**Two-lane machine that blows out and paints the bores of steel pipe**

**Who and why**
- Pipe coaters line short steel pipes by hand sprayer. The film is uneven, and the operator breathes solvent.
- They want both lanes under one or two operators, with vapour caught at the pipe.

**Pipes**
- 4 to 6 inch (114.3 to 168.3 mm outside), 4 m long, cut to ±5 mm, up to 250 kg, already blasted. Change parts between sizes are accepted.
- They arrive by hoist and are rolled by hand. Supports no higher than 850 mm.

**Coating**
- 200 µm wet, paint of 1 Pa·s, no runs.
- At least 20 mm left bare at both ends for welding.
- At most 3 minutes of machine time per pipe for blowing out and coating.
- 50 pipes per lane between refills.

**Site**
- Floor space 16 x 6.5 m with doors open; concrete that takes M12 anchors.
- Total mass at most 3.5 t, for one lorry.
- 400 V three-phase, 16 A socket, about 5 kW. Dry air at 6 bar, 3/4 inch.
- Shop exhaust duct of 160 mm bore to outdoors, which loses 100 Pa.

**Safety**
- Solvent vapour: equipment in the paint area must be explosion-protected.
- Emergency stop within reach at the desks and at the far end.
- CE marking for machinery and explosive atmospheres.

**Business**
- Four machines a year, made to order.
- Price about €190,000, so parts and labour must stay near €110,000.
- We are a process-plant builder with fabrication, machining, painting and electrical shops. Outside firms cast, forge, mould, print, spin, harden and plate for us.

---

**What the pipe demands**

A 4 m bore has to be reached from one end, blown out on the way in and painted on the way back, so that nothing touches wet paint. A 200 µm film would run to the bottom of a still pipe, so the pipe must turn. The heaviest pipe weighs 2.45 kN. Light ones matter too: a 150 x 5 pipe weighs only 72 kg and still has to be gripped.

**The lance travels, the pipe stays**

I could hold the lance still and move the pipe over it. That would carry 250 kg of pipe and its turning gear along the track. Moving the lance moves about 330 kg with paint, and the pipe can roll in sideways. Each lane therefore has a carriage with 4400 mm of travel, and the lanes lie 1400 apart. Pipes roll from left to right over one rack. The price of this is that a pipe from the left lane has to cross the right lane when that lane is empty and lowered.

**Why the lance is 25 x 2**

Two paint lines and the spin-air line run inside it, each 8 mm outside. Three such tubes need a 17.2 mm bore. A 20 x 2 tube has 16, a 25 x 2 tube has 21, and the rest of the bore carries blow-out air. I use stainless 304: a 6000 stock length plus a welded 480 neck.

At home the free span from portal to guide is up to about 5650 mm. With 13 N/m it sags wL⁴/185EI = 37 mm, over open floor. It would buckle at about 2π²EI/L² = 1.2 kN. Two clamps 300 apart hold it on the carriage, and four acetal rollers guide it in the catch box.

**Driven wheels instead of a floor chain**

A rack or a fixed chain would pass the motor's full 1700 N to a jammed lance and buckle it. Driven wheels slip at an estimated 350 N, at a friction of 0.15. Dry steel at 0.5 would grip to 1.6 kN x 1.41 x 0.5 = 1.1 kN, too near buckling, so the inverter's torque must be limited. Travel takes about 150 N, of which the centring shoes take 10 x 14 N x 0.35 = 49 N.

The 0.75 kW motor, 25:1 worm and 15:21 chain turn the wheels at 50 rpm, which on a 60 mm rolling radius gives 0.31 m/s. Slip isn't seen by the motor's encoder, so a home switch resets the position, and a floor flag cuts the spray once the bell leaves the far end.

Ground linear guides would need machined beds over 8.4 m. At our target cost the track is angle, corner up, on flat bar. V wheels on the outboard rail guide; the inboard ones slide on their keys and take up errors of gauge. An axle of 30 mm sees 1.2 kN x 65 mm, or 29 MPa, from its wheels; on the driven one the chain's pull adds to that.

**Spin head and paint**

A 49 mm bell on a vane air motor turns at up to 16,500 rpm. Its motor gives 0.35 kW at 6 bar, but at full flow the long line inside the lance leaves it only about 4. The bell needs about 0.12 N m, or 0.2 kW, so its top speed has to be tested. Two sets of five spring fingers centre the head. Together they have about 29 N/mm of stiffness, so 50 N of head and lance, shared evenly, lowers it by under 2 mm; how far the overhanging bell drops is to be tested. All the shoes lie on the carriage side of the bell, so they leave the pipe ahead of the paint.

A 150 x 5 pipe at 42 mm/s needs π x 140 x 42 x 0.2 = 3.7 ml/s. One line of 6 mm bore passes only about 110 ml/min at 6 bar, so there are two lines and two 15 l pots per lane.

**A catch box that moves out of the way**

The box must close round the pipe, yet pipes have to roll past it. It runs 550 mm on the carriage's rails, moved by a 50 mm cylinder, which pulls it to the pipe with 990 N at 6 bar. Its rubber seal closes round the pipe, and an explosion-protected 550 W fan draws 500 m³/h through a filter. A second wiper on a bulkhead keeps the guide rollers dry.

The pipe is never pushed. Two roller pairs are skewed 0.25°, so the turning pipe creeps until it lies against a thrust roller in the box. That fixes its near end for every size.

**Two roller pairs carry, three wait**

Five level pairs would let a bowed pipe lift off its driven rollers. Only the second and fourth pairs, 1740 apart, carry the pipe; the others stand 3 mm lower and catch one that sags or whips. A 72 kg pipe presses each driven tyre with about 218 N, so two tyres at a friction of 0.6 give 260 N, against an estimated drag of 80 N. A 114.3 x 3.6 pipe of 39 kg still gives about 150. The motor and 30:1 worm give 85 N m at the line shaft, and that drag needs 80 x 0.1 x 21/28 = 6. I keep 0.75 kW so that both drives use the same type of inverter. The heaviest pipe puts about 0.8 kN on a roller, which is light work for two 6205 bearings.

**Lifting and stopping a pipe**

Lowered, the tyres lie 8 mm under the rack's 640 mm surface. Two 100 mm cylinders give 9.4 kN at 6 bar; 250 kg of pipe and about 300 kg of frame need 5.4. A torque shaft keeps the frame level, and check valves hold it. Jammed nuts on four bolts set the height: 66 mm of lift for 6 inch pipe and the whole 100 for 4 inch, which wants 100.5. The fingers absorb the half millimetre.

A 250 kg pipe off the ramp comes down 56 mm and brings 137 J. Two arms carry dampers of 130 J each; the nearer one takes about 81 J. The arms stand downstream, so a pipe pushes them up against the skids, and the small cylinder only has to lift them. They don't hold back the next pipe, which could run off the ramp into one that is turning. The ramp needs a catch that lets a pipe go only when every lane on its way is lowered, with no pipe or person in it and its box and lance drawn back, and the arms of its own lane are up.

**Making four a year**

No tooling pays at this volume. Frames are sawn hollow section and laser-cut plate in S235, welded and painted. Solid skids and ramps would add about 30 kg/m over 25 m, or 750 kg, and break the mass limit. Sheet cases and decks are cut and folded. Keyed shafts and axles are bright C45 bar, and the shafts that get levers welded on are S235; wheels and hubs are turned. The centring shoes are printed in nylon. Seats for the lift's guides are milled after welding, so distortion doesn't bind them. Motors, cylinders, pots, valves, bearings, chains and switchgear are bought.

**Lines to a moving carriage**

A steel drag chain outboard of each lane carries two air hoses, the motor cable and a signal cable. They end at a terminal box and valve block on the carriage, and thin tubes go on to pots and lance. The air stand at the far end filters and dries the air; its hollow column is also the exhaust riser.

**Assembly and service**

Rails and lift beds are anchored first, then rotators, then the rack and the post of the far stop button. Boxes and carriages go on the rails, and each lance is passed through its box before it is clamped. The box lid lifts off, and the filter comes out upward. A change of pipe size means new fingers and seal, and resetting the nuts.

**Check against the brief**

- Length and 250 kg: met. At full stroke the bell is 270 mm past a 4 m pipe, and the lift has 9.4 kN for the 5.4 it needs.
- Pipe sizes: missed so far. Lift and rollers take 4 to 6 inch, but fingers and seal are worked out only for a 150 x 5 pipe; the sets for the other sizes are still to be detailed and tested.
- Support height: met, 706 mm at the ramp's top and 752 over its end plate.
- 200 µm without runs: missed so far. The film would run in a pipe that stops wet, so the controller must keep a coated pipe turning for a time that can be set, which isn't in the model yet, but the 23 s that are left for it may be too short. How long the pipe must turn until the film no longer runs has to be tested, and so has the paint flow, which is an estimate.
- Bare ends: not shown yet. 30 mm by position at the far end, 25 on a pipe 5 mm short, which leaves 5 for wheel slip over 4.1 m; the near end is set by the encoder. The position error has to be worked out, and the spray flag, which starts at the pipe's end, moved inward if it is too large. Overspray is to be tested.
- Three minutes: about 2.6 by calculation for a 6 inch pipe (36 s until one lined up 60 mm off has crept to its stop, while the lance runs in; 107 s coating; 14 s for lift and box), which leaves 23 s for turning the wet pipe on; to be tested with that time and the paint flow. A film this thick can stay wet for minutes, so the limit may well be missed; wet pipes would then need turning rollers outside the lanes.
- 50 pipes per refill: met. A pipe takes up to 0.4 l, and a lane holds 30.
- Floor: 14.5 x 5.9 m with doors and plug; whether guards, a moved console and any further rollers still fit has to be checked. Mass: about 3.0 t estimated, which leaves 0.5 t for guards, ramp catch and such rollers; to be checked with them.
- Electrical supply: met. Motors draw 12 of 16 A at their ratings, 4.1 kW at the shafts; travel needs only 150 N x 0.31 m/s = 47 W, so the draw stays under 5 kW.
- Air: 3/4 inch, met; 6 bar isn't shown, as both lanes' flow and the loss in the 13 mm hose after the air stand have to be worked out; the bell's speed at full flow is to be tested.
- Exhaust: to be tested. With a loaded filter I estimate 930 of the fan's 1050 Pa used, which leaves 120 for the duct's 100; the buyer must say whether that is with both fans running.
- Vapour: caught only while the box is closed. Wet pipes outside the lanes give off solvent into the shop, so extraction there must be worked out.
- Operators: each lane has its desk, for two; whether one can serve both is to be tested.
- Explosion protection: missed so far at the consoles. Electric motors, air motors, solenoid valves, sensors and terminal boxes on the line are specified for it, and so is the pressure switch on the air stand. The consoles have ordinary switchgear behind gaskets, so they must stand clear of the zone: its extent has to be worked out, and a console inside it moved. To be assessed with CE marking.
- Emergency stops: met on both desks and at the far end. Under the rack the far button would hang 515 mm above the floor, below the 0.6 m that ISO 13850 asks for, and pipes roll too low over it to raise it there. So it sits on a post of its own beyond the pipes' ends, about 980 mm up.
- Guarding: missed. The box closes with 990 N and the lift pushes with 9.4 kN beside people who handle pipes. The lanes need guards that stop a lane when someone enters, and that fit the floor space.
- Cost: not costed; parts and labour must be added up against €110,000 before release. Angle rails, welded sections, shared motor sizes and the absence of tooling serve it.

To the buyer: the model that follows has no guards, no ramp catch and no turning rollers or extraction outside the lanes; it has fingers and seal for one pipe size only, and its consoles aren't yet placed by the zone. Guards, ramp catch and explosion protection must be settled before we release it for building, and so must the turning of wet pipes and the extraction of their vapour.

design.py (build123d, millimetres) builds the pieces and their assembly, and ends with product, the parts list, where each made piece names the folder of its shop programs. Part 1 of 5:

FILE: design.py
"""Twin-lane internal pipe lance system. x runs across the lanes, y along the lances, z up."""

import math
from contextlib import contextmanager
from functools import cache
from itertools import pairwise

from build123d import *


# ---------------------------------------------------------------- the line
LANE_X = 700
AXIS_Z = 750  # lance, and the pipe when it is raised
# At full stroke, for blowing out and cleaning, the dead bell is 270 past the pipe and the rear shoes are still 90 inside it
STROKE, BOX_STROKE, LIFT_STROKE, STOP_SWING = 4400, 550, 100, 30  # travels
# At either end of the stroke the overtravel switch's face is 26 from its flag, over twice its range; it trips 14 to 30 further on
TRIP, OVERRUN = 35, 45  # past either end of the stroke: until the flag is under the switch's axis, and to the buffers
COAT_START = 4100  # travel at which coating starts, with the bell's rim 30 inside the far end, which stays bare for welding
PIPE_D, PIPE_WALL, PIPE_LENGTH, PIPE_Y = 150, 5, 4000, 7580  # it rolls past the consoles
# Workers line the near ends up by hand, 0 to 60 beyond PIPE_Y, so the box never pushes a pipe: the rotator draws it on to the thrust roller
# A lane takes 4 to 6 inch pipe (114.3 to 168.3): the lift's stop nuts set the height, and fingers and pipe seal are changed
PIPE_KG = 250  # the heaviest pipe that a lane takes, 168.3 x 16.7
CLEARANCE = {4: 4.5, 5: 5.5, 6: 6.6, 8: 9, 10: 11, 12: 13.5, 16: 17.5, 20: 22}  # holes for screws, ISO 273
PITCH = {4: 0.7, 5: 0.8, 6: 1, 8: 1.25, 10: 1.5, 12: 1.75, 16: 2}
ANCHOR = CLEARANCE[12]  # for M12 floor anchors, which are set on site
TAB_T = 4  # the feet by which bought units are screwed down
VENT, VENT_Z = 6, 30  # in closed tubes

# ---------------------------------------------------------------- shafts, bearings, chains
SHAFT_D, SHAFT_PLAY, SHAFT_LEAD, LEAD_IN = 30, 0.03, 0.5, 1
SHAFT_COLLAR_D, SHAFT_COLLAR_L = 45, 16  # DIN 705 A
PRESS_INNER, PRESS_OUTER, PRESS_PLASTIC = 0.01, 0.015, 0.08  # on the diameter of a bearing's seat: k5, M7, and in acetal
KEY_W, KEY_H, KEY_L, KEY_SEAT, KEY_SLOT = 8, 7, 40, 4, 3.3  # DIN 6885 A
BLOCK_H, BLOCK_L, BLOCK_W, BLOCK_FOOT, BLOCK_HOLES = 42.9, 165, 48, 17, 121  # pillow block UCP206
BLOCK_SLOT = (21, 17)
INSERT_SCREW = 20.5  # the bearing's set screw
PAD_L, PAD_W, PAD_T = 170, 50, 15
HANG = PAD_T + BLOCK_H  # from a frame's underside to the shaft
CHAIN_PITCH, CHAIN_ROLLER, CHAIN_GAP, TOOTH_W = 12.7, 8.5, 7.8, 7.2  # ISO 606 08B-1
MOTOR_TEETH, SHAFT_TEETH, ROLLER_TEETH = 15, 21, 28
SPROCKET_HUB, SPROCKET_SCREW = 25, 15
GEAR_FOOT, GEAR_FOOT_T, GEAR_HOLES, GEAR_CENTRES, GEAR_W, GEAR_SHAFT = 80, 12, 130, 63, 104, 25  # worm box size 63
MOTOR_D, MOTOR_START, MOTOR_END, TERMINAL_Y = 156, 95, 335, 200  # IEC 80
GEAR_PLATE_L, GEAR_PLATE_W = 610, 170

# ---------------------------------------------------------------- track
GAUGE, RAIL_Y, RAIL_LENGTH = 800, -460, 4200  # ends
RAIL_W, RAIL_T, VEE, VEE_T = 100, 8, 35, 4
RAIL_TOP = RAIL_T + (VEE + VEE_T) / math.sqrt(2)
RAIL_ANCHORS = [(38 * (-1) ** k, y) for k, y in enumerate((150, 1250, 2950, 4050))]  # clear of the flags
RAIL_STOP_W, RAIL_STOP_H, RAIL_STOP_T, BUFFER_Z = 90, 130, 20, 90
BUFFER_D, BUFFER_L = 50, 40
FLAG_L, FLAG_H, FLAG_T, FLAG_U, FLAG_LEAD = 80, 29, 6, 353, 8  # 3 under the switches
SPRAY_FLAG_L = 360  # under the spray switch from where the bell's rim leaves the pipe right into the buffers

# ---------------------------------------------------------------- carriage
DECK_W, DECK_L, DECK_Z, DECK_T, DECK_SKIRT, DECK_R = 1220, 1300, 300, 5, 50, 6
BEAM, BEAM_L, BEAM_V = (50, 50, 3), 1180, (65, 800, 1230)
SILL, SILL_L, SILL_U, SILL_V = (60, 100, 4), 1300, 335, -20
SILL_Z = DECK_Z - DECK_T - BEAM[1] - SILL[1]
AXLE_Z, AXLE_L, AXLE_V = SILL_Z - HANG, 932, (65, 1180)
WHEEL_D, WHEEL_W, WHEEL_HUB_D, WHEEL_HUB_L, WHEEL_RELIEF = 140, 50, 60, 20, 3
WHEEL_ROOT = AXLE_Z - RAIL_TOP
WHEEL_KEY, WHEEL_SCREW = 24, 35  # from the groove
WHEEL_FLOAT = 4  # the outboard wheels guide; the inboard ones slide on their keys and take up the gauge
GEAR_U, GEAR_V, DRIVE_U = 104, 375, 180  # for a chain of 70 links
GEAR_Z = DECK_Z - DECK_T - PAD_T - GEAR_FOOT
CASE_U, CASE_W, CASE_V, CASE_Z, CASE_RISE, CASE_CORNER = 164, 50, (9, 425), 27, 112, 33  # the travel chain's case, which the deck closes above
CASE_TOP, CASE_GAP, CASE_SLOTS = 287, 3, (38, 42)  # the slots pass the axle, and the gear motor's shaft with its take-up
CASE_HANGER_W, CASE_HANGER_T, CASE_HOLES = 76, 3, [(-28, -45), (28, -45)]
CASE_HANGERS = [(AXLE_V[0], DECK_Z - DECK_T - BEAM[1]), (235, DECK_Z - DECK_T)]  # under the rear beam, and under the deck
PORTAL, PORTAL_W, PORTAL_V, PORTAL_Z = (80, 80, 4), 720, 1230, 715
LEDGE, LEDGE_Z = (130, 60, 8), 435
PEDESTAL, PEDESTAL_V = (120, 80, 6), 930
CLAMP_L, CLAMP_CAP_L, CLAMP_W, CLAMP_GAP, CLAMP_HOLES, CLAMP_FIX = 110, 68, 60, 1, (44, 34), 86
POT_U, POT_V, POT_D, POT_H, POT_WALL = 250, 500, 236, 380, 2
LID_D, LID_T, LID_DOME, GASKET_T, BOSS_Z = 268, 12, 30, 3, 42
LID_PORT, POT_BOLTS, POT_BOLT_R = 72, 4, 146
GASKET_SQUEEZE = 0.6  # by the wing nuts
RING_H, RING_T, RING_PLAY = 75, 3, 2
PAINT_VALVE_Z, PAINT_VALVE_HOLES = 560, [(-18, 38), (18, 38)]
BRACKET_U, BRACKET_V, BRACKET_Z = 665, 602, 550
BRACKET_L, BRACKET_W, BRACKET_H, BRACKET_T = 340, 195, 165, 6
BRACKET_POST, BRACKET_POST_U, BRACKET_FOOT = (80, 80, 4), 550, (110, 300, 8)
JBOX, JBOX_U, JBOX_HOLES = (70, 130, 80), 795, 150
JBOX_ENTRIES = dict(valves=(-40, 7), motor=(-26, 12), gearmotor=(-10, 12), encoder=(3, 6), overtravel=(11, 5), signal=(22, 11), home=(33, 5), spray=(41, 5))  # place, cable
VALVES, VALVES_U, VALVES_HOLES = (70, 150, 55), 655, 130
SENSOR_V, SPRAY_V, SENSOR_Z, SENSOR_T = 700, 1050, 62, 3  # home and overtravel switches; spray switch
CANS = {"White can": (-10, 375, 150, 190), "Blue can": (250, 275, 170, 205)}  # place on the left deck, diameter, height

# ---------------------------------------------------------------- drag chain
DRAG_U, DRAG_Y, DRAG_PITCH, DRAG_R, DRAG_LINKS, DRAG_STILL = 750, 3750, 125, 200, 33, 7
DRAG_W, DRAG_H, DRAG_SIDE, DRAG_PIN, DRAG_END, DRAG_HOLES = 120, 50, 12, 14, 60, 140
DRAG_BEND, DRAG_JOIN = 37, 13  # the angle at which a link meets its stop; the pin that closes the chain
TRAY_T, TRAY_L, TRAY_Y = 3, 1750, 250
DRAG_Z = TRAY_T + DRAG_H / 2 + 0.5
DRAG_V = BRACKET_V - BRACKET_W / 2 - DRAG_END
DUCT_W, DUCT_H, DUCT_T, DUCT_L, DUCT_Y, DUCT_SKEW = 110, 45, 2, 1350, 3850, 1.3

# ---------------------------------------------------------------- lance and spin head
LANCE_D, LANCE_WALL, LANCE_V, LANCE_TUBE, NECK_L = 25, 2, 800, 6000, 480  # a stock length
LANCE_L = LANCE_TUBE + NECK_L
CAP_D, CAP_L, CAP_SOCKET, CAP_WALL, CAP_PORT = 50, 60, 25, 10, 22
LANCE_LINES = {"air": (0, 5.5, 8), "a": (-4.8, -2.8, 8), "b": (4.8, -2.8, 8)}  # place in the bore and diameter of tubes 8 x 6
NOSE_D, NOSE_SOCKET, NOSE_COLLAR, NOSE_THREAD, NOSE_M, NOSE_BORE, NOSE_TAP = 38, 20, 12, 19, 16, 9, 11
WINDOW_D, WINDOW_BACK = 16, 45  # where paint lines and blow-out air leave the lance
COLLAR_D, COLLAR_FLAT, COLLAR_L, COLLAR_BACK, COLLAR_HOLES, FINGERS = 50, 22.5, 32, (71, 104), 16, 5  # a flat for each finger
# A finger gives 5.8 N/mm and presses with 14 N; the ten hold head and lance within 2 of the pipe's axis, and drag on it with 50 N
FINGER_W, FINGER_T, FINGER_R, FINGER_ROOT, FINGER_SLOPE, FINGER_CROWN = 20, 1.5, 6, 19, 30, 34
FINGER_REACH, FINGER_FREE = PIPE_D / 2 - PIPE_WALL, 2  # drawn as a shoe sits in the pipe; outside it, the finger stands 2 degrees further out
# Only the shoes meet the pipe. Their ramps take a mouth that is 9 off centre, and would lock at a friction of 0.8: nylon on steel has 0.35
SHOE_H, SHOE_NOSE, SHOE_LAND, SHOE_RAMPS, SHOE_BLEND = 16, 2, 8, (30, 18), 12  # ramps toward the carriage and toward the bell
SHOE_HOLES, SHOE_PILOT, SHOE_PILOT_L = 14, 3.3, 10  # for thread-forming screws 4.2 x 9.5
AIR_MOTOR_D, AIR_MOTOR_L, AIR_MOTOR_NOSE, SPINDLE_D, SPINDLE_L = 40, 100, 20, 14, 26
NOZZLE_PLATE, NOZZLE_BORE, FEED_X, UNION_L = (76, 34, 4), 2, 28, 36
FEED_D, FEED_WALL, FEED_BACK, FEED_THREAD, FEED_RUN, FEED_BEND, FEED_R, FEED_TIP, FEED_TAP = 6, 1.5, 14, 24, 46, 30, 18, 23, 6
BELL_D, BELL_L, BELL_RIM, BELL_BOSS_D, BELL_BOSS_L, BELL_CONE = 49, 29, 10, 25, 6, 18.5
BELL_SHAFT_D, BELL_SHAFT_L, BELL_FLANGE_D, BELL_FLANGE_T, BELL_STUB, BELL_TAIL = 12, 56, 15, 5, 15, 15
BELL_SEAT_D, BELL_HOLE, BELL_RELIEF, SPINDLE_CONE = 11, 6.2, 0.5, 3  # cones centre the bell on its shaft and the shaft in the spindle, without play
TOMMY_D, TOMMY_Z = 4, 12  # cross hole by which the bell shaft is held and tightened

# ---------------------------------------------------------------- catch box
BOX_Y, BOX_W, BOX_L, BOX_Z, BOX_TOP, BOX_T = 6300, 500, 800, 570, 1000, 3
TROLLEY_SIDE, TROLLEY_CROSS, TROLLEY_CROSS_W, TROLLEY_AXLE_W = (60, 80, 3), (60, 60, 3), (30, 320, 770), (90, 710)
TROLLEY_Z = SILL_Z + TROLLEY_SIDE[1]
CROSS_L = 2 * SILL_U - SILL[0]
LEG, LEG_U = (45, 45, 3), 215
PORT_D, SEAL_D, SEAL_HOLES, SEAL_T, SEAL_SCREWS = 180, 220, 200, 3, 4  # the port passes the largest pipe
SEAL_SQUEEZE = 0.5  # by the rings
BOX_LID_T, BOX_LID_SKIRT, BOX_LID_PLAY, KNOB_U = 2, 22, 3, 135
GUIDE_W, GUIDE_U, GUIDE_T, GUIDE_EDGE, GUIDE_PLAY = (36, 106), 15, 10, 22, 0.5
BULKHEAD_W = 141  # its wiper keeps the guide dry; the shoes stop 65 short of it at home and 20 at the buffers
GUIDE_D, GUIDE_L, GUIDE_ROOT, GUIDE_VEE, GUIDE_SEAT = 56, 24, 22, 120, (10, 30, 9)  # on a 6200 bearing
GUIDE_Z = GUIDE_ROOT + LANCE_D / 2 / math.sin(math.radians(GUIDE_VEE / 2))
DRIP_T, DRIP_FLAT, DRIP_SLOPE = 2, 80, 10
DRAIN, DRAIN_D, DRAIN_PAD = (26.4, 1.814), 30, (60, 60, 12)  # G3/4
THRUST_D, THRUST_L, THRUST_Z, THRUST_BAR_W = 32, 40, 660, 30  # it meets the end of every size of pipe, and passes between the lower fingers
THRUST_W = PIPE_Y - BOX_Y - BOX_STROKE - THRUST_D / 2
LID_SWITCH, LID_SWITCH_Z, LID_SWITCH_HOLES = (40, 24, 16), 962, 56
# At 500 m3/h the exhaust loses 780 Pa: pipe and head 130, filter 50, grille 75, hose and bends 250, flap 60, spigot 100, stack 115.
# With a loaded filter it is 930, which leaves the fan 120 for the shop's duct
FAN_Z, FAN_PORT, FAN_HOLES, FAN_OUTLET, EXHAUST_D = 740, 160, 160, (110, -240, 66), 125  # duct to EN 1506
FAN_D, FAN_INLET, FAN_BACK, FAN_MOTOR_D, FAN_END, FAN_TERMINALS = 340, 16, 116, 140, 250, (80, 180)  # round a wheel of 280
GRILLE_SLOT, GRILLE_WEB = 8, 3  # keep fingers out of the fan, ISO 13857
FILTER, FILTER_Z, FILTER_RIM = (500, 350, 60), 810, 10  # 500 m3/h pass it at 0.9 m/s
LUG_W, LUG_H, LUG_T, ROD_Z = 70, 120, 10, 120
BOX_RAM_U, COUPLER_L = 150, 60  # the rod lies outboard of what drips from bell and pipe
BOX_RAM = dict(piston=50, square=65, stroke=BOX_STROKE, length=106 + BOX_STROKE, stem=20, boss=40, neck=37, thread=16, tip=32, holes=46.5, screw=8)  # ISO 15552
RAM_BRACKET, RAM_ANCHORS = (140, 130, 165, 8), [(-48, 85), (48, 85)]

# ---------------------------------------------------------------- rack
ROWS = (8050, 8850, 9880, 10620, 11330)
RACK_Z, SKID, KNEE_X, RAMP_L, RAMP_SLOPE = 640, (80, 60, 4), 1275, 475, 8
STORE_KNEE_X, STORE_END_X, STORE_POSTS = 2090, 3170, (2385, 3130)
POST, POST_U, END_POST_X = (70, 70, 4), 530, 1640
FOOT_W, NARROW_FOOT_W, FOOT_T, FOOT_HOLES, GUSSET, GUSSET_T = 200, 86, 10, 150, 130, 8
END_STOP = (80, 105, 10)
SKID_Z = RACK_Z - SKID[1]
BED, BED_U, BED_Y, BED_L, BED_Z, BED_LEG_Y = (80, 80, 4), 440, 8000, 3000, 280, (8300, 10900)
SHELF, SHELF_Z, ISLAND, ISLAND_HOLES = (90, 60, 6), 330, (220, 70, 70), 200
STATION, STATION_HOLES, STATION_PLATE = (68, 68, 52), 88, (80, 130, 8)  # the emergency stop at the far end
STATION_X, STATION_Y, STATION_Z = 160, 11900, 900  # on a post beyond the pipes' ends, between the hoses; ISO 13850 asks for 600 or more

# ---------------------------------------------------------------- rotator and lift
# The two driven pairs carry the pipe alone, so a bow can't lift it off them: with 8 of bow a 150 x 5 pipe still lies on the driven tyres
# with 400 N, which gives 240 N of grip against 80 N of drag. The idle pairs stand lower, and only catch a pipe that whips or sags
ROLLER_Y, DRIVEN, ROLLER_U = (8330, 8660, 9560, 10400, 10900), (1, 3), 104
IDLE_DROP = 3
ROLLER_SKEW = -0.25  # of the driven pairs: a pipe creeps 1.6 a turn toward the box, until it lies against its thrust roller
TYRE_D, HUB_D, HUB_W, HUB_BOSS_D, HUB_BOSS_L, HUB_PILOT_D, HUB_HOLES, HUB_SCREWS = 200, 150, 75, 92, 14, 62, 78, 3
HUB_TAP = 15  # depth of the holes for the sprocket's screws
ROLLER_SEAT, ROLLER_GAP, TYRE_STRETCH = (25, 52, 15), 160, 4  # 6205 bearings
JOURNAL_D, JOURNAL_L, JOURNAL_TAP, AXLE_PLAY = 20, 9, 35, 2  # an axle drops into the cheeks' notches, is screwed to the near one and free in the far one
SPROCKET_Y = HUB_W / 2 + HUB_BOSS_L + TOOTH_W / 2
LIFT_BEAM, LIFT_CROSS, LIFT_CROSS_Y, LIFT_Y, LIFT_L, LIFT_Z = (60, 60, 4), (50, 60, 3), 95, 8150, 2880, 330
CHEEK_W, CHEEK_T, CHEEK_R = 330, 10, 30
YOKE_Y, YOKE_W, BED_PLATE_W, BED_PLATE_BACK, RAM_PLATE_T = (8495, 10690), 120, 200, 30, 20
SEAT_DEPTH, YOKE_SEAT_D, BUSH_SEAT_D = 3, 46, 84  # seats of guides and rams, milled in one set-up after welding
BUSH_PLAY, RAM_FLOAT, WASHER = 0.4, 3, (21, 37, 3)
LIMIT_U, LIMIT_D, LIMIT_L, LIMIT_NUT = 90, 16, 200, 14.8  # the bolts and nuts that end the lift
LIFT_RAM = dict(piston=100, square=110, stroke=LIFT_STROKE, length=138 + LIFT_STROKE, stem=25, boss=55, neck=50, thread=20, tip=40, holes=89, screw=10)  # ISO 15552
ROD_U, ROD_L, BUSH_D, BUSH_L, BUSH_FLANGE, BUSH_FLANGE_T, BUSH_HOLES = 150, 200, 45, 60, 80, 8, 63
LINE_Y, LINE_L, LINE_GEAR_Y = 9490, 1820, 10130  # between the two bed plates
LINE_BEARINGS = (ROLLER_Y[1] + LIFT_CROSS_Y, ROLLER_Y[2] - LIFT_CROSS_Y, ROLLER_Y[3] - LIFT_CROSS_Y)
MOUNT_D, MOUNT_L, REACTION_T = 40, 20, 12  # the gear motor rides on the line shaft, with its torque arm on a rubber mount
LINE_Z = LIFT_Z - MOUNT_L - REACTION_T - GEAR_FOOT
HANGER_L, HANGER_DROP = 210, 2.5  # the bearings' slots stand upright: the shaft goes 2 up or 7 down to tension the chains
ROLLER_Z = LINE_Z + 313.7  # lowered, for chains of 74 links
GUARD_R, GUARD_T, GUARD_W, GUARD_EAR, GUARD_LAND = 70, 1.5, 25, 86, 3
PIPE_SENSOR_GAP = 7  # 2 under the smallest pipe and 9 under the largest
PIPE_STUD_X, EARTH_LUG_T, EARTH_LUG_Y, EARTH_LUG_L = 18, 1, 13, 20  # stud and lug beside the finger that earths the pipe
EARTH_T, EARTH_R, EARTH_ROOT, EARTH_REACH, EARTH_SLOPE, EARTH_CROWN, EARTH_TIP = 0.8, 4, 23, 45, 45, 14, 20  # that finger
EARTH_FREE = 7  # drawn as it sits under the pipe; without one it stands so many degrees higher
TORQUE_U, LEVER_L, LEVER_W, LEVER_T, PIN_D = -297, 160, 56, 12, 16
BED_PLATE_Z, YOKE_Z = BED_Z - RAM_PLATE_T, LIFT_Z - RAM_PLATE_T
TORQUE_Z = BED_PLATE_Z - BLOCK_H
SLOT_LUG_W, SLOT_LUG_T, SLOT_L, SLOT_U = 70, 10, 32, -141
SLOT_LUG_Y = (ROLLER_Y[1] + LIFT_CROSS_Y, ROLLER_Y[3] - LIFT_CROSS_Y)
STOP_U, STOP_ROWS, STOP_ARM_Y, STOP_T, CRANK_L, CRANK_Y = 400, (ROWS[1], ROWS[3]), 66, 10, 130, 120
STOP_FACE_U, STOP_HEAD_W, STOP_TOE, STOP_WRIST = 95, 44, (60, 30), (125, 170)
DAMPER_Z, DAMPER_M, DAMPER_D, DAMPER_L, DAMPER_NOSE, DAMPER_STROKE, DAMPER_BUTTON = 718, 25, 32, 85, 25, 25, 10
STOP_Z = SKID_Z - HANG
STOP_RAM, STOP_RAM_SQUARE, STOP_RAM_L, STOP_PIN = 375, 54, 185, 12  # pin to pin when run out
SHAFT_END = 40  # beyond the outer bearings

# ---------------------------------------------------------------- consoles and air stand
CONSOLE_X, CONSOLE_D, CONSOLE_W, CONSOLE_H, CONSOLE_FLAT, CONSOLE_SLOPE, CONSOLE_T = 1580, 310, 450, 790, 90, 45, 2
CONSOLE_KNEE = CONSOLE_H - (CONSOLE_D - CONSOLE_FLAT) * math.tan(math.radians(CONSOLE_SLOPE))
DOOR_W, DOOR_H, DOOR_D, DOOR_Z, DOOR_LAP, DOOR_OPEN = 410, 470, 20, 305, 20, 180
HINGE_D, HINGE_L, HINGE_Z, HINGE_OFF, LATCH_Y = 16, 80, 150, 10, -155
DOOR_GASKET = (10, 24)  # width and height; the door squeezes it by a quarter
LATCH_GRIP = DOOR_D + CONSOLE_T + 0.8  # door, front and play
PANEL_W, PANEL_H, PANEL_GAP, PANEL_HOLES, STANDOFF_D = 350, 410, 20, (320, 380), 8.7
DIN_L, DIN_Z, DIN_HOLES = 330, (140, 30, -110), 310  # rails to EN 60715
SWITCHGEAR = {  # width, height, depth; rail; places along it
    "Circuit breaker": ((54, 85, 70), 0, (-118, -62)),
    "Contactor": ((45, 80, 90), 0, (-6, 43)),  # drives, fan
    "Power supply": ((60, 90, 100), 0, (110,)),
    "Controller": ((110, 90, 75), 1, (-90,)),
    "Motor breaker": ((45, 90, 85), 1, (-7,)),
    "Terminal block": ((120, 50, 45), 1, (85,)),
    "Inverter": ((72, 150, 140), 2, (-108, -24)),
    "Safety relay": ((120, 98, 110), 2, (85,)),
}
BUTTON_HOLE, BUTTON_PITCH, BUTTON_ROWS = 22.5, 130, (90, 210, 150)  # IEC 60947-5-1
BUTTONS = {"Speed knob": [(-1, 0), (0, 0)], "Isolator": [(1, 0)], "Push button": [(-1, 1), (0, 1), (-0.5, 1)], "Emergency stop": [(1, 1)], "Key switch": [(-0.5, 2)], "Fan switch": [(0.5, 2)]}
GLAND_HOLE, GLAND_Z, GLAND_Y = 20.5, 35, (-150, -90, -30, 30, 90, 150)
EARTH_STUD, DOOR_STUD, WIRING_X, PLUG_D = (120, 75), (140, 150), 200, 60
STAND_X, STAND_Y, STAND_BASE, STAND_H = 345, 13855, (560, 400), 1300  # top
STAND_COLUMN, STAND_POST, STAND_PANEL_W, STAND_PANEL_T, STAND_EDGE = (200, 200, 5), (50, 50, 3), 270, 6, 20
STAND_UNITS, STAND_UNIT_HOLES = {"Air filter": 330, "Air regulator": 640, "Air dryer": 1050}, 130
SPIGOT_L, SPIGOT_WALL, SPIGOT_Z, STACK_D = 60, 3, (255, 90), 160  # the column is the exhaust riser: the shop's duct to outdoors goes on its cap
FLAP_L, FLAP_SOCKET, FLAP_T, FLAP_PIVOT = 130, 30, 1, (15, 80)  # on each spigot: one fan can't blow back through the other lane
DUMP, DUMP_Z, DUMP_HOLES, DUMP_PORT, DUMP_END = (60, 80, 60), 365, 124, 49, 125  # the valve on the post that vents the line at a stop


# ---------------------------------------------------------------- the pose
def over_rollers(d):
    """From the rollers' axes up to that of a pipe."""
    return math.sqrt((TYRE_D + d) ** 2 / 4 - ROLLER_U**2)


LIFT_SET = AXIS_Z - over_rollers(PIPE_D) - ROLLER_Z  # the whole stroke for 4 inch pipe, 83 for 5 inch, 66 for 6 inch
LANES = {  # side, carriage, box, lift, console, door angle
    "left": dict(side=-1, car=0, box=275, lift=LIFT_SET, console=7265, door=120),
    "right": dict(side=1, car=60, box=0, lift=0, console=7330, door=12),
}


# ================================================================ features that many pieces use
UP, DOWN, RIGHT, LEFT, FORE, AFT = (0, 0, 1), (0, 0, -1), (1, 0, 0), (-1, 0, 0), (0, 1, 0), (0, -1, 0)
CUT = Mode.SUBTRACT
ON_BASE = (Align.CENTER, Align.CENTER, Align.MIN)
ACROSS = Plane((0, 0, 0), RIGHT, AFT)  # x and z of the piece, extruded toward -y
ALONG = Plane((0, 0, 0), LEFT, FORE)  # extruded toward +y


def sin(degrees):
    return math.sin(math.radians(degrees))


def cos(degrees):
    return math.cos(math.radians(degrees))


def tan(degrees):
    return math.tan(math.radians(degrees))


def corners(x, y):
    return [(i * x / 2, j * y / 2) for i in (-1, 1) for j in (-1, 1)]


def pair(x, y=0):
    return [(-x / 2, -y / 2), (x / 2, y / 2)]


def circle_of(d, count, start=0):
    return [(d / 2 * cos(start + k * 360 / count), d / 2 * sin(start + k * 360 / count)) for k in range(count)]


def rod(d, start, end, points=((0, 0),), plane=Plane.XY, mode=Mode.ADD):
    """Cylinders along the plane's normal."""
    with Locations(*[plane.location * Pos(x, y, start) for x, y in points]):
        Cylinder(d / 2, end - start, align=ON_BASE, mode=mode)


def bore(d, start, end, points=((0, 0),), plane=Plane.XY):
    rod(d, start, end, points, plane, CUT)


def lead_ins(d, start, end):
    """Chamfers both mouths of a bore along z."""
    for z, way in ((start, 1), (end, -1)):
        spin([(0, z), (d / 2 + LEAD_IN, z), (d / 2 - LEAD_IN, z + 2 * way * LEAD_IN), (0, z + 2 * way * LEAD_IN)], CUT)


def block(w, h, start, end, at=(0, 0), r=0, plane=Plane.XY, mode=Mode.ADD):
    """A prism w x h, with corner radius r, along the plane's normal."""
    with BuildSketch(plane.offset(start)) as outline:
        with Locations(at):
            RectangleRounded(w, h, r) if r else Rectangle(w, h)
    extrude(outline.sketch, amount=end - start, dir=plane.z_dir, mode=mode)


def hexagon(flats, start, end, plane=Plane.XY, mode=Mode.ADD):
    with BuildSketch(plane.offset(start)) as outline:
        RegularPolygon(flats / 2, 6, major_radius=False)
    extrude(outline.sketch, amount=end - start, dir=plane.z_dir, mode=mode)


def plate(points, start, end, r=0, plane=Plane.XY, mode=Mode.ADD):
    """A prism over a polygon whose corners have radius r."""
    with BuildSketch(plane.offset(start)) as outline:
        with BuildLine():
            FilletPolyline(*points, radius=r, close=True) if r else Polyline(*points, close=True)
        make_face()
    extrude(outline.sketch, amount=end - start, dir=plane.z_dir, mode=mode)


def spin(points, mode=Mode.ADD):
    """Revolves (radius, z) points about z."""
    with BuildSketch(Plane.XZ) as half:
        with BuildLine():
            Polyline(*points, close=True)
        make_face()
    revolve(half.sketch, Axis.Z, mode=mode)


def tube(section, start, end, plane=Plane.XY):
    """Hollow section to EN 10219."""
    w, h, wall = section
    block(w, h, start, end, r=2 * wall, plane=plane)
    block(w - 2 * wall, h - 2 * wall, start, end, r=wall, plane=plane, mode=CUT)


def mitre(point, normal):
    """Cuts away what lies on the normal's side."""
    split(bisect_by=Plane(point, z_dir=normal), keep=Keep.BOTTOM)


def folded(points, t, r, start, end, plane, mode=Mode.ADD):
    """Bent sheet: the points run along one face, the metal lies to their left, r is the inside radius."""
    ways = [(Vector(b) - Vector(a)).normalized() for a, b in pairwise(points)]
    lefts = [Vector(-w.Y, w.X) for w in ways]
    other = [Vector(p) + (a + b) * (t / (1 + a.dot(b))) for p, a, b in zip(points, [lefts[0], *lefts], [*lefts, lefts[-1]])]
    inward = [a.cross(b).Z > 0 for a, b in pairwise(ways)]
    with BuildSketch(plane.offset(start)) as section:
        with BuildLine():
            FilletPolyline(*points, radius=[r + t * k for k in inward])
            FilletPolyline(*other, radius=[r + t * (not k) for k in inward])
            Line(points[0], other[0])
            Line(points[-1], other[-1])
        make_face()
    extrude(section.sketch, amount=end - start, dir=plane.z_dir, mode=mode)


def pan(w, length, depth, t, r):
    """Sheet folded up on four sides; its underside lies on z = 0."""
    for across, along, plane in ((w, length, ACROSS), (length, w, Plane.YZ)):
        folded([(-across / 2, depth), (-across / 2, 0), (across / 2, 0), (across / 2, depth)], t, r, r + t - along / 2, along / 2 - r - t, plane)


def keyway(d, start, end):
    """The slot in a hub, toward +x."""
    block(d / 2 + KEY_SLOT, KEY_W, start, end, at=((d / 2 + KEY_SLOT) / 2, 0), mode=CUT)


def key_seats(places):
    """Round-ended seats in a shaft along z, toward +x."""
    with BuildSketch(Plane.YZ.offset(SHAFT_D / 2 - KEY_SEAT)) as seats:
        with Locations(*[(0, z) for z in places]):
            SlotOverall(KEY_L, KEY_W, rotation=90)
    extrude(seats.sketch, amount=KEY_SEAT, dir=RIGHT, mode=CUT)


def pitch_radius(teeth):
    return CHAIN_PITCH / 2 / sin(180 / teeth)


def sprocket_teeth(teeth):
    """A toothed plate about z = 0, with a gap toward +x."""
    r, seat = pitch_radius(teeth), CHAIN_ROLLER / 2 + 0.02
    with BuildSketch() as wheel:
        Circle(r + 3.5)
        with PolarLocations(r, teeth):
            Circle(seat, mode=CUT)
            Polygon((-seat * sin(30), -seat * cos(30)), (5, -7.8), (5, 7.8), (-seat * sin(30), seat * cos(30)), align=None, mode=CUT)
    extrude(wheel.sketch, amount=TOOTH_W / 2, both=True)


def roller_chain(teeth, other_teeth, other):
    """An endless chain round a sprocket at the origin and one at `other`."""
    r1, r2 = pitch_radius(teeth), pitch_radius(other_teeth)
    line, wrap = math.degrees(math.atan2(other[1], other[0])), math.degrees(math.acos((r1 - r2) / math.hypot(*other)))
    seated = []
    for centre, r, count, first, last in (((0, 0), r1, teeth, line + wrap, line + 360 - wrap), (other, r2, other_teeth, line - wrap, line + wrap)):
        step = 360 / count
        seated.append([Vector(centre) + Vector(r * cos(k * step), r * sin(k * step)) for k in range(math.ceil(first / step - 0.5), math.floor(last / step + 0.5) + 1)])
    rollers = []
    for here, there in (seated, seated[::-1]):
        run = there[0] - here[-1]
        links = round(run.length / CHAIN_PITCH)
        rollers += here + [here[-1] + run * (k / links) for k in range(1, links)]
    with BuildSketch() as band:
        for grow, mode in ((5.5, Mode.ADD), (-5.5, CUT)):
            a, b = [[Vector(centre) + Vector(cos(t), sin(t)) * (r + grow) for t in (line + wrap, middle, line - wrap)] for centre, r, middle in (((0, 0), r1, line + 180), (other, r2, line))]
            with BuildLine():
                ThreePointArc(*a)
                ThreePointArc(*b)
                Line(a[0], b[0])
                Line(a[2], b[2])
            make_face(mode=mode)
    for z in (-CHAIN_GAP / 2 - 3, CHAIN_GAP / 2):
        extrude(band.sketch.moved(Pos(0, 0, z)), amount=3, dir=UP)
    rod(CHAIN_ROLLER, -CHAIN_GAP / 2, CHAIN_GAP / 2, [(p.X, p.Y) for p in rollers])


# ================================================================ track
@cache
def make_rail_flat():
    with BuildPart() as flat:
        block(RAIL_W, RAIL_LENGTH, 0, RAIL_T, at=(0, RAIL_LENGTH / 2))
        bore(ANCHOR, 0, RAIL_T, RAIL_ANCHORS)
    return flat.part


@cache
def make_rail_vee():
    with BuildPart() as vee:
        plate([(0, 0), (VEE, 0), (VEE, VEE_T), (VEE_T, VEE_T), (VEE_T, VEE), (0, VEE)], 0, RAIL_LENGTH)
    return vee.part


@cache
def make_rail_stop():
    with BuildPart() as stop:  # stands astride the vee
        half, notch = RAIL_STOP_W / 2, RAIL_TOP - RAIL_T + 0.5
        plate([(-half, 0), (-notch, 0), (0, notch), (notch, 0), (half, 0), (half - 15, RAIL_STOP_H), (15 - half, RAIL_STOP_H)], 0, RAIL_STOP_T)
        bore(10, 0, RAIL_STOP_T, [(0, BUFFER_Z - RAIL_T)])
    return stop.part


@cache
def make_buffer():
    with BuildPart() as buffer:
        spin([(0, -12), (5, -12), (5, 0), (BUFFER_D / 2, 0), (BUFFER_D / 2, BUFFER_L - 1), (BUFFER_D / 2 - 1, BUFFER_L), (0, BUFFER_L)])
    return buffer.part


def floor_flag(length):
    with BuildPart() as flag:
        plate([(-length / 2, 0), (length / 2, 0), (length / 2 - FLAG_LEAD, FLAG_H), (FLAG_LEAD - length / 2, FLAG_H)], -FLAG_T / 2, FLAG_T / 2, plane=Plane.YZ)
    return flag.part


@cache
def make_switch_flag():
    return floor_flag(FLAG_L)


@cache
def make_spray_flag():
    return floor_flag(SPRAY_FLAG_L)


@cache
def make_chain_tray():
    with BuildPart() as tray:
        block(DRAG_W, TRAY_L, 0, TRAY_T, at=(0, TRAY_L / 2), r=3)
    return tray.part


@cache
def make_hose_duct():
    with BuildPart() as duct:
        folded([(DUCT_W / 2, 0), (DUCT_W / 2, DUCT_H), (-DUCT_W / 2, DUCT_H), (-DUCT_W / 2, 0)], DUCT_T, DUCT_T, 0, DUCT_L, ALONG)
    return duct.part


# ================================================================ drag chain
def drag_cheeks(y, outer, to):
    """The two side plates round a pin at y, reaching to `to`: the outer ones have the hole, the inner ones the pin."""
    for side in (-1, 1):
        plane = Plane((0, 0, 0), FORE, (side, 0, 0))
        face = DRAG_W / 2 - DRAG_SIDE / 2
        start, end = (face + 0.1, DRAG_W / 2) if outer else (face - DRAG_SIDE / 2, face - 0.1)
        rod(DRAG_H, start, end, [(y, 0)], plane)
        block(abs(to - y), DRAG_H, start, end, at=((y + to) / 2, 0), plane=plane)
        if outer:
            bore(DRAG_PIN + 0.2, start, end, [(y, 0)], plane)
        else:
            rod(DRAG_PIN, end, DRAG_W / 2, [(y, 0)], plane)


def drag_link(outer):
    with BuildPart() as link:
        block(DRAG_W, 22, -DRAG_H / 2, DRAG_H / 2, at=(0, DRAG_PITCH / 2))
        block(DRAG_W - 2 * DRAG_SIDE, 22, 5 - DRAG_H / 2, DRAG_H / 2 - 5, at=(0, DRAG_PITCH / 2), mode=CUT)
        for y in (0, DRAG_PITCH):
            drag_cheeks(y, outer, DRAG_PITCH / 2)
    return link.part


@cache
def make_drag_inner_link():
    return drag_link(False)


@cache
def make_drag_outer_link():
    return drag_link(True)


@cache
def make_drag_chain_foot():
    with BuildPart() as foot:
        drag_cheeks(0, True, -DRAG_END)
        block(DRAG_HOLES + 50, 26, -DRAG_Z, RAIL_T - DRAG_Z, at=(0, 13 - DRAG_END))
        bore(ANCHOR, -DRAG_Z, 0, [(x, 13 - DRAG_END) for x, _ in pair(DRAG_HOLES + 20)])
    return foot.part


@cache
def make_drag_chain_head():
    with BuildPart() as head:
        drag_cheeks(0, True, DRAG_END)
        block(DRAG_HOLES + 20, DRAG_H + 10, DRAG_END - TAB_T, DRAG_END, plane=ALONG)
        block(DRAG_W - 2 * DRAG_SIDE, DRAG_H - 10, DRAG_END - TAB_T, DRAG_END, plane=ALONG, mode=CUT)
        bore(CLEARANCE[6], DRAG_END - TAB_T, DRAG_END, pair(DRAG_HOLES), ALONG)
    return head.part


# ================================================================ running gear
@cache
def make_bearing_pad():
    with BuildPart() as pad:
        block(PAD_W, PAD_L, 0, PAD_T, r=5)
        bore(12, 0, PAD_T, pair(0, BLOCK_HOLES))
    return pad.part


@cache
def make_pillow_block():
    with BuildPart() as housing:  # shaft along z, foot toward +x
        block(BLOCK_L, BLOCK_W, BLOCK_H - BLOCK_FOOT, BLOCK_H, r=10, plane=Plane.YZ)
        rod(80, -15, 15)
        plate([(0, -40), (BLOCK_H - BLOCK_FOOT, -42), (BLOCK_H - BLOCK_FOOT, 42), (0, 40)], -15, 15)
        bore(42.1, -BLOCK_W / 2, BLOCK_W / 2)
        with BuildSketch(Plane.YZ):
            with Locations(*pair(BLOCK_HOLES)):
                SlotOverall(*BLOCK_SLOT)
        extrude(amount=BLOCK_H, mode=CUT)
        rod(8, 39, 48, plane=Plane((0, 0, 0), z_dir=(-1, 1, 0)))  # grease nipple
    return housing.part


@cache
def make_bearing_insert():
    with BuildPart() as ring:
        spin([(SHAFT_D / 2, -16), (21, -16), (21, 26), (SHAFT_D / 2, 26)])
        lead_ins(SHAFT_D, -16, 26)
        bore(6, -21, 0, [(0, INSERT_SCREW)], Plane.YZ)
    return ring.part


def keyed_shaft(length, keys):
    with BuildPart() as shaft:
        rod(SHAFT_D, -length / 2, length / 2)
        chamfer(shaft.edges().filter_by(GeomType.CIRCLE), SHAFT_LEAD)
        if keys:
            key_seats(keys)
    return shaft.part


WHEEL_KEYS = [side * (GAUGE / 2 + WHEEL_KEY) for side in (-1, 1)]
SPROCKET_KEY = KEY_L / 2 - 9  # from the teeth
DRIVE_KEYS = [*WHEEL_KEYS, DRIVE_U + SPROCKET_KEY]


@cache
def make_axle():
    return keyed_shaft(AXLE_L, WHEEL_KEYS)


@cache
def make_drive_axle():
    return keyed_shaft(AXLE_L, DRIVE_KEYS)


@cache
def make_key():
    with BuildPart() as key:
        with BuildSketch(Plane.YZ.offset(SHAFT_D / 2 - KEY_SEAT)):
            SlotOverall(KEY_L, KEY_W, rotation=90)
        extrude(amount=KEY_H)
    return key.part


@cache
def make_shaft_collar():
    with BuildPart() as collar:
        rod(SHAFT_COLLAR_D, 0, SHAFT_COLLAR_L)
        bore(SHAFT_D + SHAFT_PLAY, 0, SHAFT_COLLAR_L)
        chamfer(collar.edges().filter_by(GeomType.CIRCLE), LEAD_IN)
        bore(8, 0, SHAFT_COLLAR_D, [(0, SHAFT_COLLAR_L / 2)], Plane.YZ)
    return collar.part


@cache
def make_wheel():
    with BuildPart() as wheel:
        r, w, hub, hole, mouth, relief = WHEEL_D / 2, WHEEL_W / 2, WHEEL_HUB_D / 2, (SHAFT_D + SHAFT_PLAY) / 2, WHEEL_D / 2 - WHEEL_ROOT, WHEEL_RELIEF / 2
        end = w + WHEEL_HUB_L
        spin([(hole + 1, -w), (r - 1, -w), (r, 1 - w), (r, w - 1), (r - 1, w), (hub, w), (hub, end - 1), (hub - 1, end), (hole + 1, end), (hole, end - 1), (hole, 1 - w)])
        spin([(r, -mouth), (r, mouth), (WHEEL_ROOT + relief, relief), (WHEEL_ROOT - 1, relief), (WHEEL_ROOT - 1, -relief), (WHEEL_ROOT + relief, -relief)], CUT)
        keyway(SHAFT_D, -w, end)
        bore(8, SHAFT_D / 2, hub, [(0, WHEEL_SCREW)], Plane.YZ)
    return wheel.part


def hub_sprocket(teeth, shaft, hub):
    with BuildPart() as sprocket:
        sprocket_teeth(teeth)
        rod(hub, 0, SPROCKET_HUB)
        bore(shaft + SHAFT_PLAY, -TOOTH_W, SPROCKET_HUB)
        lead_ins(shaft, -TOOTH_W / 2, SPROCKET_HUB)
        keyway(shaft, -TOOTH_W, SPROCKET_HUB)
        bore(8, 0, hub / 2, [(0, SPROCKET_SCREW)], Plane.YZ)
    return sprocket.part


@cache
def make_motor_sprocket():
    return hub_sprocket(MOTOR_TEETH, GEAR_SHAFT, 48)


@cache
def make_shaft_sprocket():
    return hub_sprocket(SHAFT_TEETH, SHAFT_D, 60)


@cache
def make_travel_chain():
    with BuildPart() as chain:
        roller_chain(SHAFT_TEETH, MOTOR_TEETH, (GEAR_Z - AXLE_Z, GEAR_V - AXLE_V[0]))
    return chain.part


def worm_gearmotor(tail):
    """Output along z, foot toward +x, motor along +y; tail is the length of brake and encoder."""
    motor = Plane((-GEAR_CENTRES, 0, 0), RIGHT, FORE)
    with BuildPart() as unit:
        block(GEAR_HOLES + 30, GEAR_HOLES + 30, GEAR_FOOT - GEAR_FOOT_T, GEAR_FOOT, r=8, plane=Plane.YZ)
        block(174, 144, -GEAR_W / 2, GEAR_W / 2, at=(-15, 0), r=14)
        rod(70, 60, MOTOR_START, plane=motor)
        rod(120, MOTOR_START - 12, MOTOR_START, plane=motor)
        rod(MOTOR_D - 20, MOTOR_START, MOTOR_END, plane=motor)
        with Locations(motor.offset((MOTOR_START + MOTOR_END) / 2 - 25)):
            with PolarLocations(MOTOR_D / 2 - 6, 16):
                Box(12, 4, 150)
        rod(MOTOR_D, MOTOR_END - 65, MOTOR_END + tail * 0.6, plane=motor)
        if tail:
            rod(58, MOTOR_END, MOTOR_END + tail, plane=motor)
        block(90, 90, 0, 55, at=(TERMINAL_Y, 0), r=8, plane=Plane.YZ)
        bore(45.1, -GEAR_W, GEAR_W)
        with BuildSketch(Plane.YZ.offset(GEAR_FOOT)):
            with Locations(*corners(GEAR_HOLES, GEAR_HOLES)):
                SlotOverall(22, CLEARANCE[10])
        extrude(amount=-GEAR_FOOT_T, mode=CUT)
    return unit.part


@cache
def make_travel_gearmotor():
    return worm_gearmotor(100)


@cache
def make_travel_output():
    with BuildPart() as shaft:
        rod(45, -GEAR_W / 2 - 4, GEAR_W / 2 + 4)
        rod(GEAR_SHAFT, 0, DRIVE_U - GEAR_U + SPROCKET_HUB + 2)
        block(KEY_H, KEY_W, DRIVE_U - GEAR_U - 4, DRIVE_U - GEAR_U + SPROCKET_HUB, at=(GEAR_SHAFT / 2 + KEY_H / 2 - KEY_SEAT, 0))
    return shaft.part


@cache
def make_gearmotor_plate():
    with BuildPart() as base:
        block(GEAR_PLATE_L, GEAR_PLATE_W, 0, PAD_T, r=3)
        bore(10, 0, PAD_T, [(GEAR_U + x, y) for x, y in corners(GEAR_HOLES, GEAR_HOLES)])
    return base.part


CASE_SCREWS = [(v + x, z + y) for v, z in CASE_HANGERS for x, y in CASE_HOLES]
GEAR_FOOT_Z = GEAR_Z + GEAR_FOOT - GEAR_FOOT_T  # its underside


def case_outline(land, front_top):
    """Round the travel chain from the rear, in the carriage's y and z; land is how far it stands beyond the band."""
    rear, floor, front = CASE_V[0] - land, CASE_Z - land, CASE_V[1] + land
    return [(rear, CASE_TOP), (rear, floor + CASE_CORNER), (rear + CASE_CORNER, floor), (2 * AXLE_V[0] - rear - CASE_CORNER, floor),
            (front - CASE_CORNER, floor + CASE_RISE), (front, floor + CASE_RISE + CASE_CORNER), (front, front_top)]


def case_wall(front_top):
    """With a step under the gear motor's plate, a notch for the deck's beam and a slot for the axle."""
    edge, (v, beam) = GEAR_V - GEAR_PLATE_W / 2 - 2 * CASE_GAP, CASE_HANGERS[0]
    plate([*case_outline(GUARD_LAND, front_top), (edge, front_top), (edge, CASE_TOP)], 0, GUARD_T, 2)
    block(BEAM[0] + 2 * CASE_GAP, BEAM[1] + 2 * CASE_GAP, 0, GUARD_T, at=(v, beam + BEAM[1] / 2), mode=CUT)
    case_slot(CASE_SLOTS[0], v, AXLE_Z)


def case_slot(width, v, z):
    with BuildSketch() as slot:
        SlotCenterPoint((v, CASE_TOP), (v, z), width)
    extrude(slot.sketch, amount=GUARD_T, mode=CUT)


@cache
def make_case_side():
    with BuildPart() as side:  # toward the gear box, which covers the slot for its shaft
        case_wall(GEAR_FOOT_Z - 10 - CASE_GAP)
        case_slot(CASE_SLOTS[1], GEAR_V, GEAR_Z)
        bore(CLEARANCE[5], 0, GUARD_T, CASE_SCREWS)
    return side.part


@cache
def make_case_cover():
    with BuildPart() as cover:
        case_wall(GEAR_Z + GEAR_FOOT - CASE_GAP)
    return cover.part


@cache
def make_case_band():
    with BuildPart() as band:
        folded(case_outline(0, GEAR_FOOT_Z - CASE_GAP), GUARD_T, GUARD_T, 0, CASE_W, Plane.XY)
    return band.part


@cache
def make_case_hanger():
    with BuildPart() as hanger:  # y = 0 is its top; the two over the axle close the case's slots
        length = CASE_HANGERS[0][1] - AXLE_Z
        block(CASE_HANGER_W, length, 0, CASE_HANGER_T, at=(0, -length / 2), r=2)
        bore(CASE_SLOTS[0], 0, CASE_HANGER_T, [(0, -length)])
        bore(5, 0, CASE_HANGER_T, CASE_HOLES)
    return hanger.part


# ================================================================ carriage
@cache
def make_deck():
    with BuildPart() as deck:  # built upside down
        pan(DECK_W, DECK_L, DECK_SKIRT, DECK_T, DECK_R)
        bore(VENT * 2, 0, DECK_T, [(0, PEDESTAL_V - DECK_L / 2)])
    return deck.part


@cache
def make_deck_beam():
    with BuildPart() as beam:
        tube(BEAM, -BEAM_L / 2, BEAM_L / 2, Plane.YZ)
    return beam.part


@cache
def make_sill():
    with BuildPart() as sill:
        tube(SILL, 0, SILL_L, ALONG)
    return sill.part


@cache
def make_portal_leg():
    with BuildPart() as leg:  # mitred toward +x
        tube(PORTAL, 0, PORTAL_Z - DECK_Z)
        mitre((0, 0, PORTAL_Z - DECK_Z - PORTAL[0] / 2), (1, 0, 1))
        bore(VENT, 0, PORTAL[1], [(0, VENT_Z)], ALONG)
    return leg.part


@cache
def make_portal_beam():
    with BuildPart() as beam:
        tube(PORTAL, -PORTAL_W / 2, PORTAL_W / 2, Plane.YZ)
        for side in (-1, 1):
            mitre((side * (PORTAL_W - PORTAL[0]) / 2, 0, 0), (side, 0, -1))
    return beam.part


@cache
def make_portal_ledge():
    with BuildPart() as ledge:
        block(*LEDGE[:2], 0, LEDGE[2], r=3)
    return ledge.part


@cache
def make_pedestal():
    with BuildPart() as pedestal:
        tube(PEDESTAL, 0, PORTAL_Z - DECK_Z)
        bore(6, -PEDESTAL[0], PEDESTAL[0], [(y, PAINT_VALVE_Z - DECK_Z + z) for y, z in PAINT_VALVE_HOLES], Plane.YZ)
    return pedestal.part


@cache
def make_clamp_pad():
    with BuildPart() as pad:
        block(PEDESTAL[0] - 6, PEDESTAL[1] - 6, 0, PAD_T, r=5)
        bore(8, 0, PAD_T, pair(CLAMP_FIX))
    return pad.part


CLAMP_Z = AXIS_Z - PORTAL_Z - PAD_T  # from a half's back to the lance's axis
CLAMP_H = CLAMP_Z - CLAMP_GAP / 2


@cache
def make_clamp_base():
    with BuildPart() as base:
        block(CLAMP_L, CLAMP_W, 0, CLAMP_H)
        bore(LANCE_D, -CLAMP_W, CLAMP_W, [(0, CLAMP_Z)], ALONG)
        bore(8, 0, CLAMP_H, corners(*CLAMP_HOLES))
        bore(CLEARANCE[8], 0, CLAMP_H, pair(CLAMP_FIX))
    return base.part

@cache
def make_clamp_cap():
    with BuildPart() as cap:
        block(CLAMP_CAP_L, CLAMP_W, 0, CLAMP_H)
        bore(LANCE_D, -CLAMP_W, CLAMP_W, [(0, CLAMP_Z)], ALONG)
        bore(CLEARANCE[8], 0, CLAMP_H, corners(*CLAMP_HOLES))
    return cap.part


RING_R = POT_D / 2 + RING_PLAY


@cache
def make_pot_ring():
    with BuildPart() as ring:
        rod(2 * (RING_R + RING_T), 0, RING_H)
        bore(2 * RING_R, 0, RING_H)
    return ring.part


@cache
def make_bracket_foot():
    with BuildPart() as foot:
        block(*BRACKET_FOOT[:2], 0, BRACKET_FOOT[2], r=5)
    return foot.part


@cache
def make_bracket_post():
    with BuildPart() as post:
        tube(BRACKET_POST, 0, BRACKET_Z - BRACKET_T - DECK_Z - BRACKET_FOOT[2])
        bore(VENT, 0, BRACKET_POST[1], [(0, VENT_Z)], ALONG)
    return post.part


DRAG_TOP = DRAG_Z + 2 * DRAG_R


@cache
def make_chain_bracket():
    with BuildPart() as bracket:  # +x is outboard, the top lies on z = 0; both flanges alike, so that it serves either lane
        half, chain = BRACKET_W / 2, (DRAG_U - BRACKET_U, DRAG_TOP - BRACKET_Z)
        folded([(half, -BRACKET_H), (half, 0), (-half, 0), (-half, -BRACKET_H)], BRACKET_T, BRACKET_T, -BRACKET_L / 2, BRACKET_L / 2, Plane.YZ)
        block(DRAG_W - 2 * DRAG_SIDE, DRAG_H - 10, -half, half, at=chain, r=4, plane=ACROSS, mode=CUT)
        bore(6, -half, half, [(chain[0] + x, chain[1]) for x, _ in pair(DRAG_HOLES)], ACROSS)
        bore(5, -BRACKET_T, 0, [(u - BRACKET_U, y) for u, holes in ((JBOX_U, JBOX_HOLES), (VALVES_U, VALVES_HOLES)) for _, y in pair(0, holes)])
        for u in (JBOX_U, VALVES_U):
            block(40, 90, -BRACKET_T, 0, at=(u - BRACKET_U, 0), r=10, mode=CUT)
    return bracket.part


SENSOR_X = FLAG_U - SILL_U + SILL[0] / 2  # from the sill's inner face


def angle_bracket(d, points, stud_at=None):
    with BuildPart() as bracket:
        folded([(-SENSOR_T, SILL_Z + 50 - SENSOR_Z), (-SENSOR_T, 0), (SENSOR_X + 18, 0)], SENSOR_T, SENSOR_T, -22, 22, ACROSS)
        bore(d, 0, SENSOR_T, points)
        if stud_at:
            bore(CLEARANCE[6], 0, SENSOR_T, [(stud_at, 0)])
    return bracket.part


@cache
def make_sensor_bracket():
    return angle_bracket(18, [(SENSOR_X, 0)])


@cache
def make_earth_lug():
    with BuildPart() as lug:  # its teeth bite through the paint
        rod(12, 0, EARTH_LUG_T)
        block(5, EARTH_LUG_Y, 0, EARTH_LUG_T, at=(0, EARTH_LUG_Y / 2))
        rod(6, 0, EARTH_LUG_L, [(0, EARTH_LUG_Y)])
        bore(6.4, 0, EARTH_LUG_T)
    return lug.part


@cache
def make_earth_bracket():
    return angle_bracket(4, [(SENSOR_X + x, 0) for x, _ in pair(COLLAR_HOLES)], PIPE_STUD_X)


@cache
def make_earth_finger():
    with BuildPart() as finger:  # z = 0 lies on its bracket
        rise = EARTH_REACH - EARTH_T
        crown = EARTH_ROOT + rise / tan(EARTH_SLOPE)
        tip = (crown + EARTH_CROWN + EARTH_TIP * cos(EARTH_SLOPE), rise - EARTH_TIP * sin(EARTH_SLOPE))
        folded([(-COLLAR_HOLES, 0), (EARTH_ROOT, 0), (crown, rise), (crown + EARTH_CROWN, rise), tip], EARTH_T, EARTH_R, -FINGER_W / 2, FINGER_W / 2, Plane.YZ)
        bore(CLEARANCE[4], 0, EARTH_T, pair(0, COLLAR_HOLES))
    return finger.part


@cache
def make_proximity_switch():
    with BuildPart() as switch:
        rod(18, -25, 20)
        hexagon(24, 0, 4)
        rod(12, 20, 32)  # M12 plug
    return switch.part


@cache
def make_junction_box():
    with BuildPart() as box:
        w, length, h = JBOX
        block(w, length, 0, h - 14, r=6)
        block(w + 2, length + 2, h - 14, h, r=7)
        block(w - 6, length - 6, 3, h - 3, r=3, mode=CUT)
        block(24, JBOX_HOLES + 14, 0, 3, r=5)
        for y, d in JBOX_ENTRIES.values():
            bore(d + 0.2, 0, 3, [(0, y)])
        block(20, length - 6, 40, 60)  # terminal strip
        bore(CLEARANCE[5], 0, 3, pair(0, JBOX_HOLES))
    return box.part


VALVE_PORTS = [-49 + 14 * k for k in range(8)]


@cache
def make_carriage_valves():
    with BuildPart() as valves:  # outlets toward -x, inlets beneath
        w, length, h = VALVES
        block(w - 20, length, 0, 6, r=4)
        block(w, 114, 0, 26, r=2)
        for y in VALVE_PORTS:
            block(w - 10, 12, 26, h, at=(0, y))
        rod(12, -w / 2 - 10, -w / 2, [(y, 14) for y in VALVE_PORTS], Plane.YZ)
        rod(26, h - 4, h + 26, [(16, VALVE_PORTS[-1])])  # the regulator that sets the bell's speed
        rod(28, h - 4, h + 12, [(-15, VALVE_PORTS[-1])])  # its gauge
        bore(CLEARANCE[5], 0, 6, pair(0, VALVES_HOLES))
    return valves.part


# ================================================================ pressure pots and paint gear
LID_Z = POT_H + GASKET_T
LID_PORTS = dict(agitator=(0, 0), outlet=(0, LID_PORT), air=(0, -LID_PORT), relief=(LID_PORT, 0), filler=(-LID_PORT, 0))  # the gauge lies open, toward the operator
BOLT_POINTS, BOLT_TOP = circle_of(2 * POT_BOLT_R, POT_BOLTS, 45), LID_Z + LID_T + 22
NPT_18, NPT_14, NPT_38, NIPPLE = (10.2, 0.941), (13.6, 1.411), (17, 1.411), 10  # 1/8, 1/4 and 3/8 NPT, and how far they go in
LID_THREADS = dict(agitator=(24, 1.5), outlet=NPT_38, air=NPT_14, relief=NPT_14)


@cache
def make_pot_shell():
    with BuildPart() as shell:
        r, inner = POT_D / 2, POT_D / 2 - POT_WALL
        spin([(0, 6), (inner - 30, 10), (inner, 26), (inner, 0), (r, 0), (r, POT_H - 8), (r + 11, POT_H - 8), (r + 11, POT_H), (inner, POT_H), (inner, 29), (inner - 30, 12), (0, 8)])
        with Locations((0, 0, POT_H - 42)):
            with PolarLocations(r + 19, POT_BOLTS, 45):
                Box(40, 24, 24)  # lugs of the swing bolts
        rod(10, POT_H - 42, BOLT_TOP, BOLT_POINTS)
    return shell.part


@cache
def make_pot_gasket():
    with BuildPart() as gasket:
        rod(LID_D - 8.2, -GASKET_SQUEEZE / 2, GASKET_T + GASKET_SQUEEZE / 2)
        bore(POT_D - 2 * POT_WALL, -GASKET_T, 2 * GASKET_T)
    return gasket.part


@cache
def make_pot_lid():
    with BuildPart() as lid:
        r, seat = LID_D / 2, POT_D / 2 - 8
        with BuildSketch(Plane.XZ):
            with BuildLine():
                Polyline((seat, 0), (r - 4, 0), (r - 4, -8), (r, -8), (r, LID_T - 4), (r - 4, LID_T), (seat, LID_T))
                TangentArc((0, LID_DOME + 4), (seat, LID_T), tangent=(1, 0))
                Line((0, LID_DOME + 4), (0, LID_DOME))
                TangentArc((0, LID_DOME), (seat, 0), tangent=(1, 0))
            make_face()
        revolve(axis=Axis.Z)
        rod(36, 0, LID_T, BOLT_POINTS)
        bore(CLEARANCE[10], -8, LID_T, BOLT_POINTS)
        rod(44, LID_DOME - 2, BOSS_Z)
        rod(26, 16, BOSS_Z, [LID_PORTS[port] for port in ("outlet", "air", "relief")])
        rod(60, 16, BOSS_Z, [LID_PORTS["filler"]])
        rod(72, BOSS_Z, BOSS_Z + 12, [LID_PORTS["filler"]])
        for port, (d, _) in LID_THREADS.items():
            bore(d, 0, BOSS_Z, [LID_PORTS[port]])
    return lid.part


@cache
def make_wing_nut():
    with BuildPart() as wing:
        spin([(0, 0), (10, 0), (8, 12), (0, 12)])
        for way in (-1, 1):
            plate([(way * 5, 2), (way * 18, 6), (way * 26, 20), (way * 19, 26), (way * 6, 12)], -2, 2, 2, ACROSS)
        bore(10, 0, 30)
    return wing.part


AGITATOR_Z = 165  # motor above the lid's seat
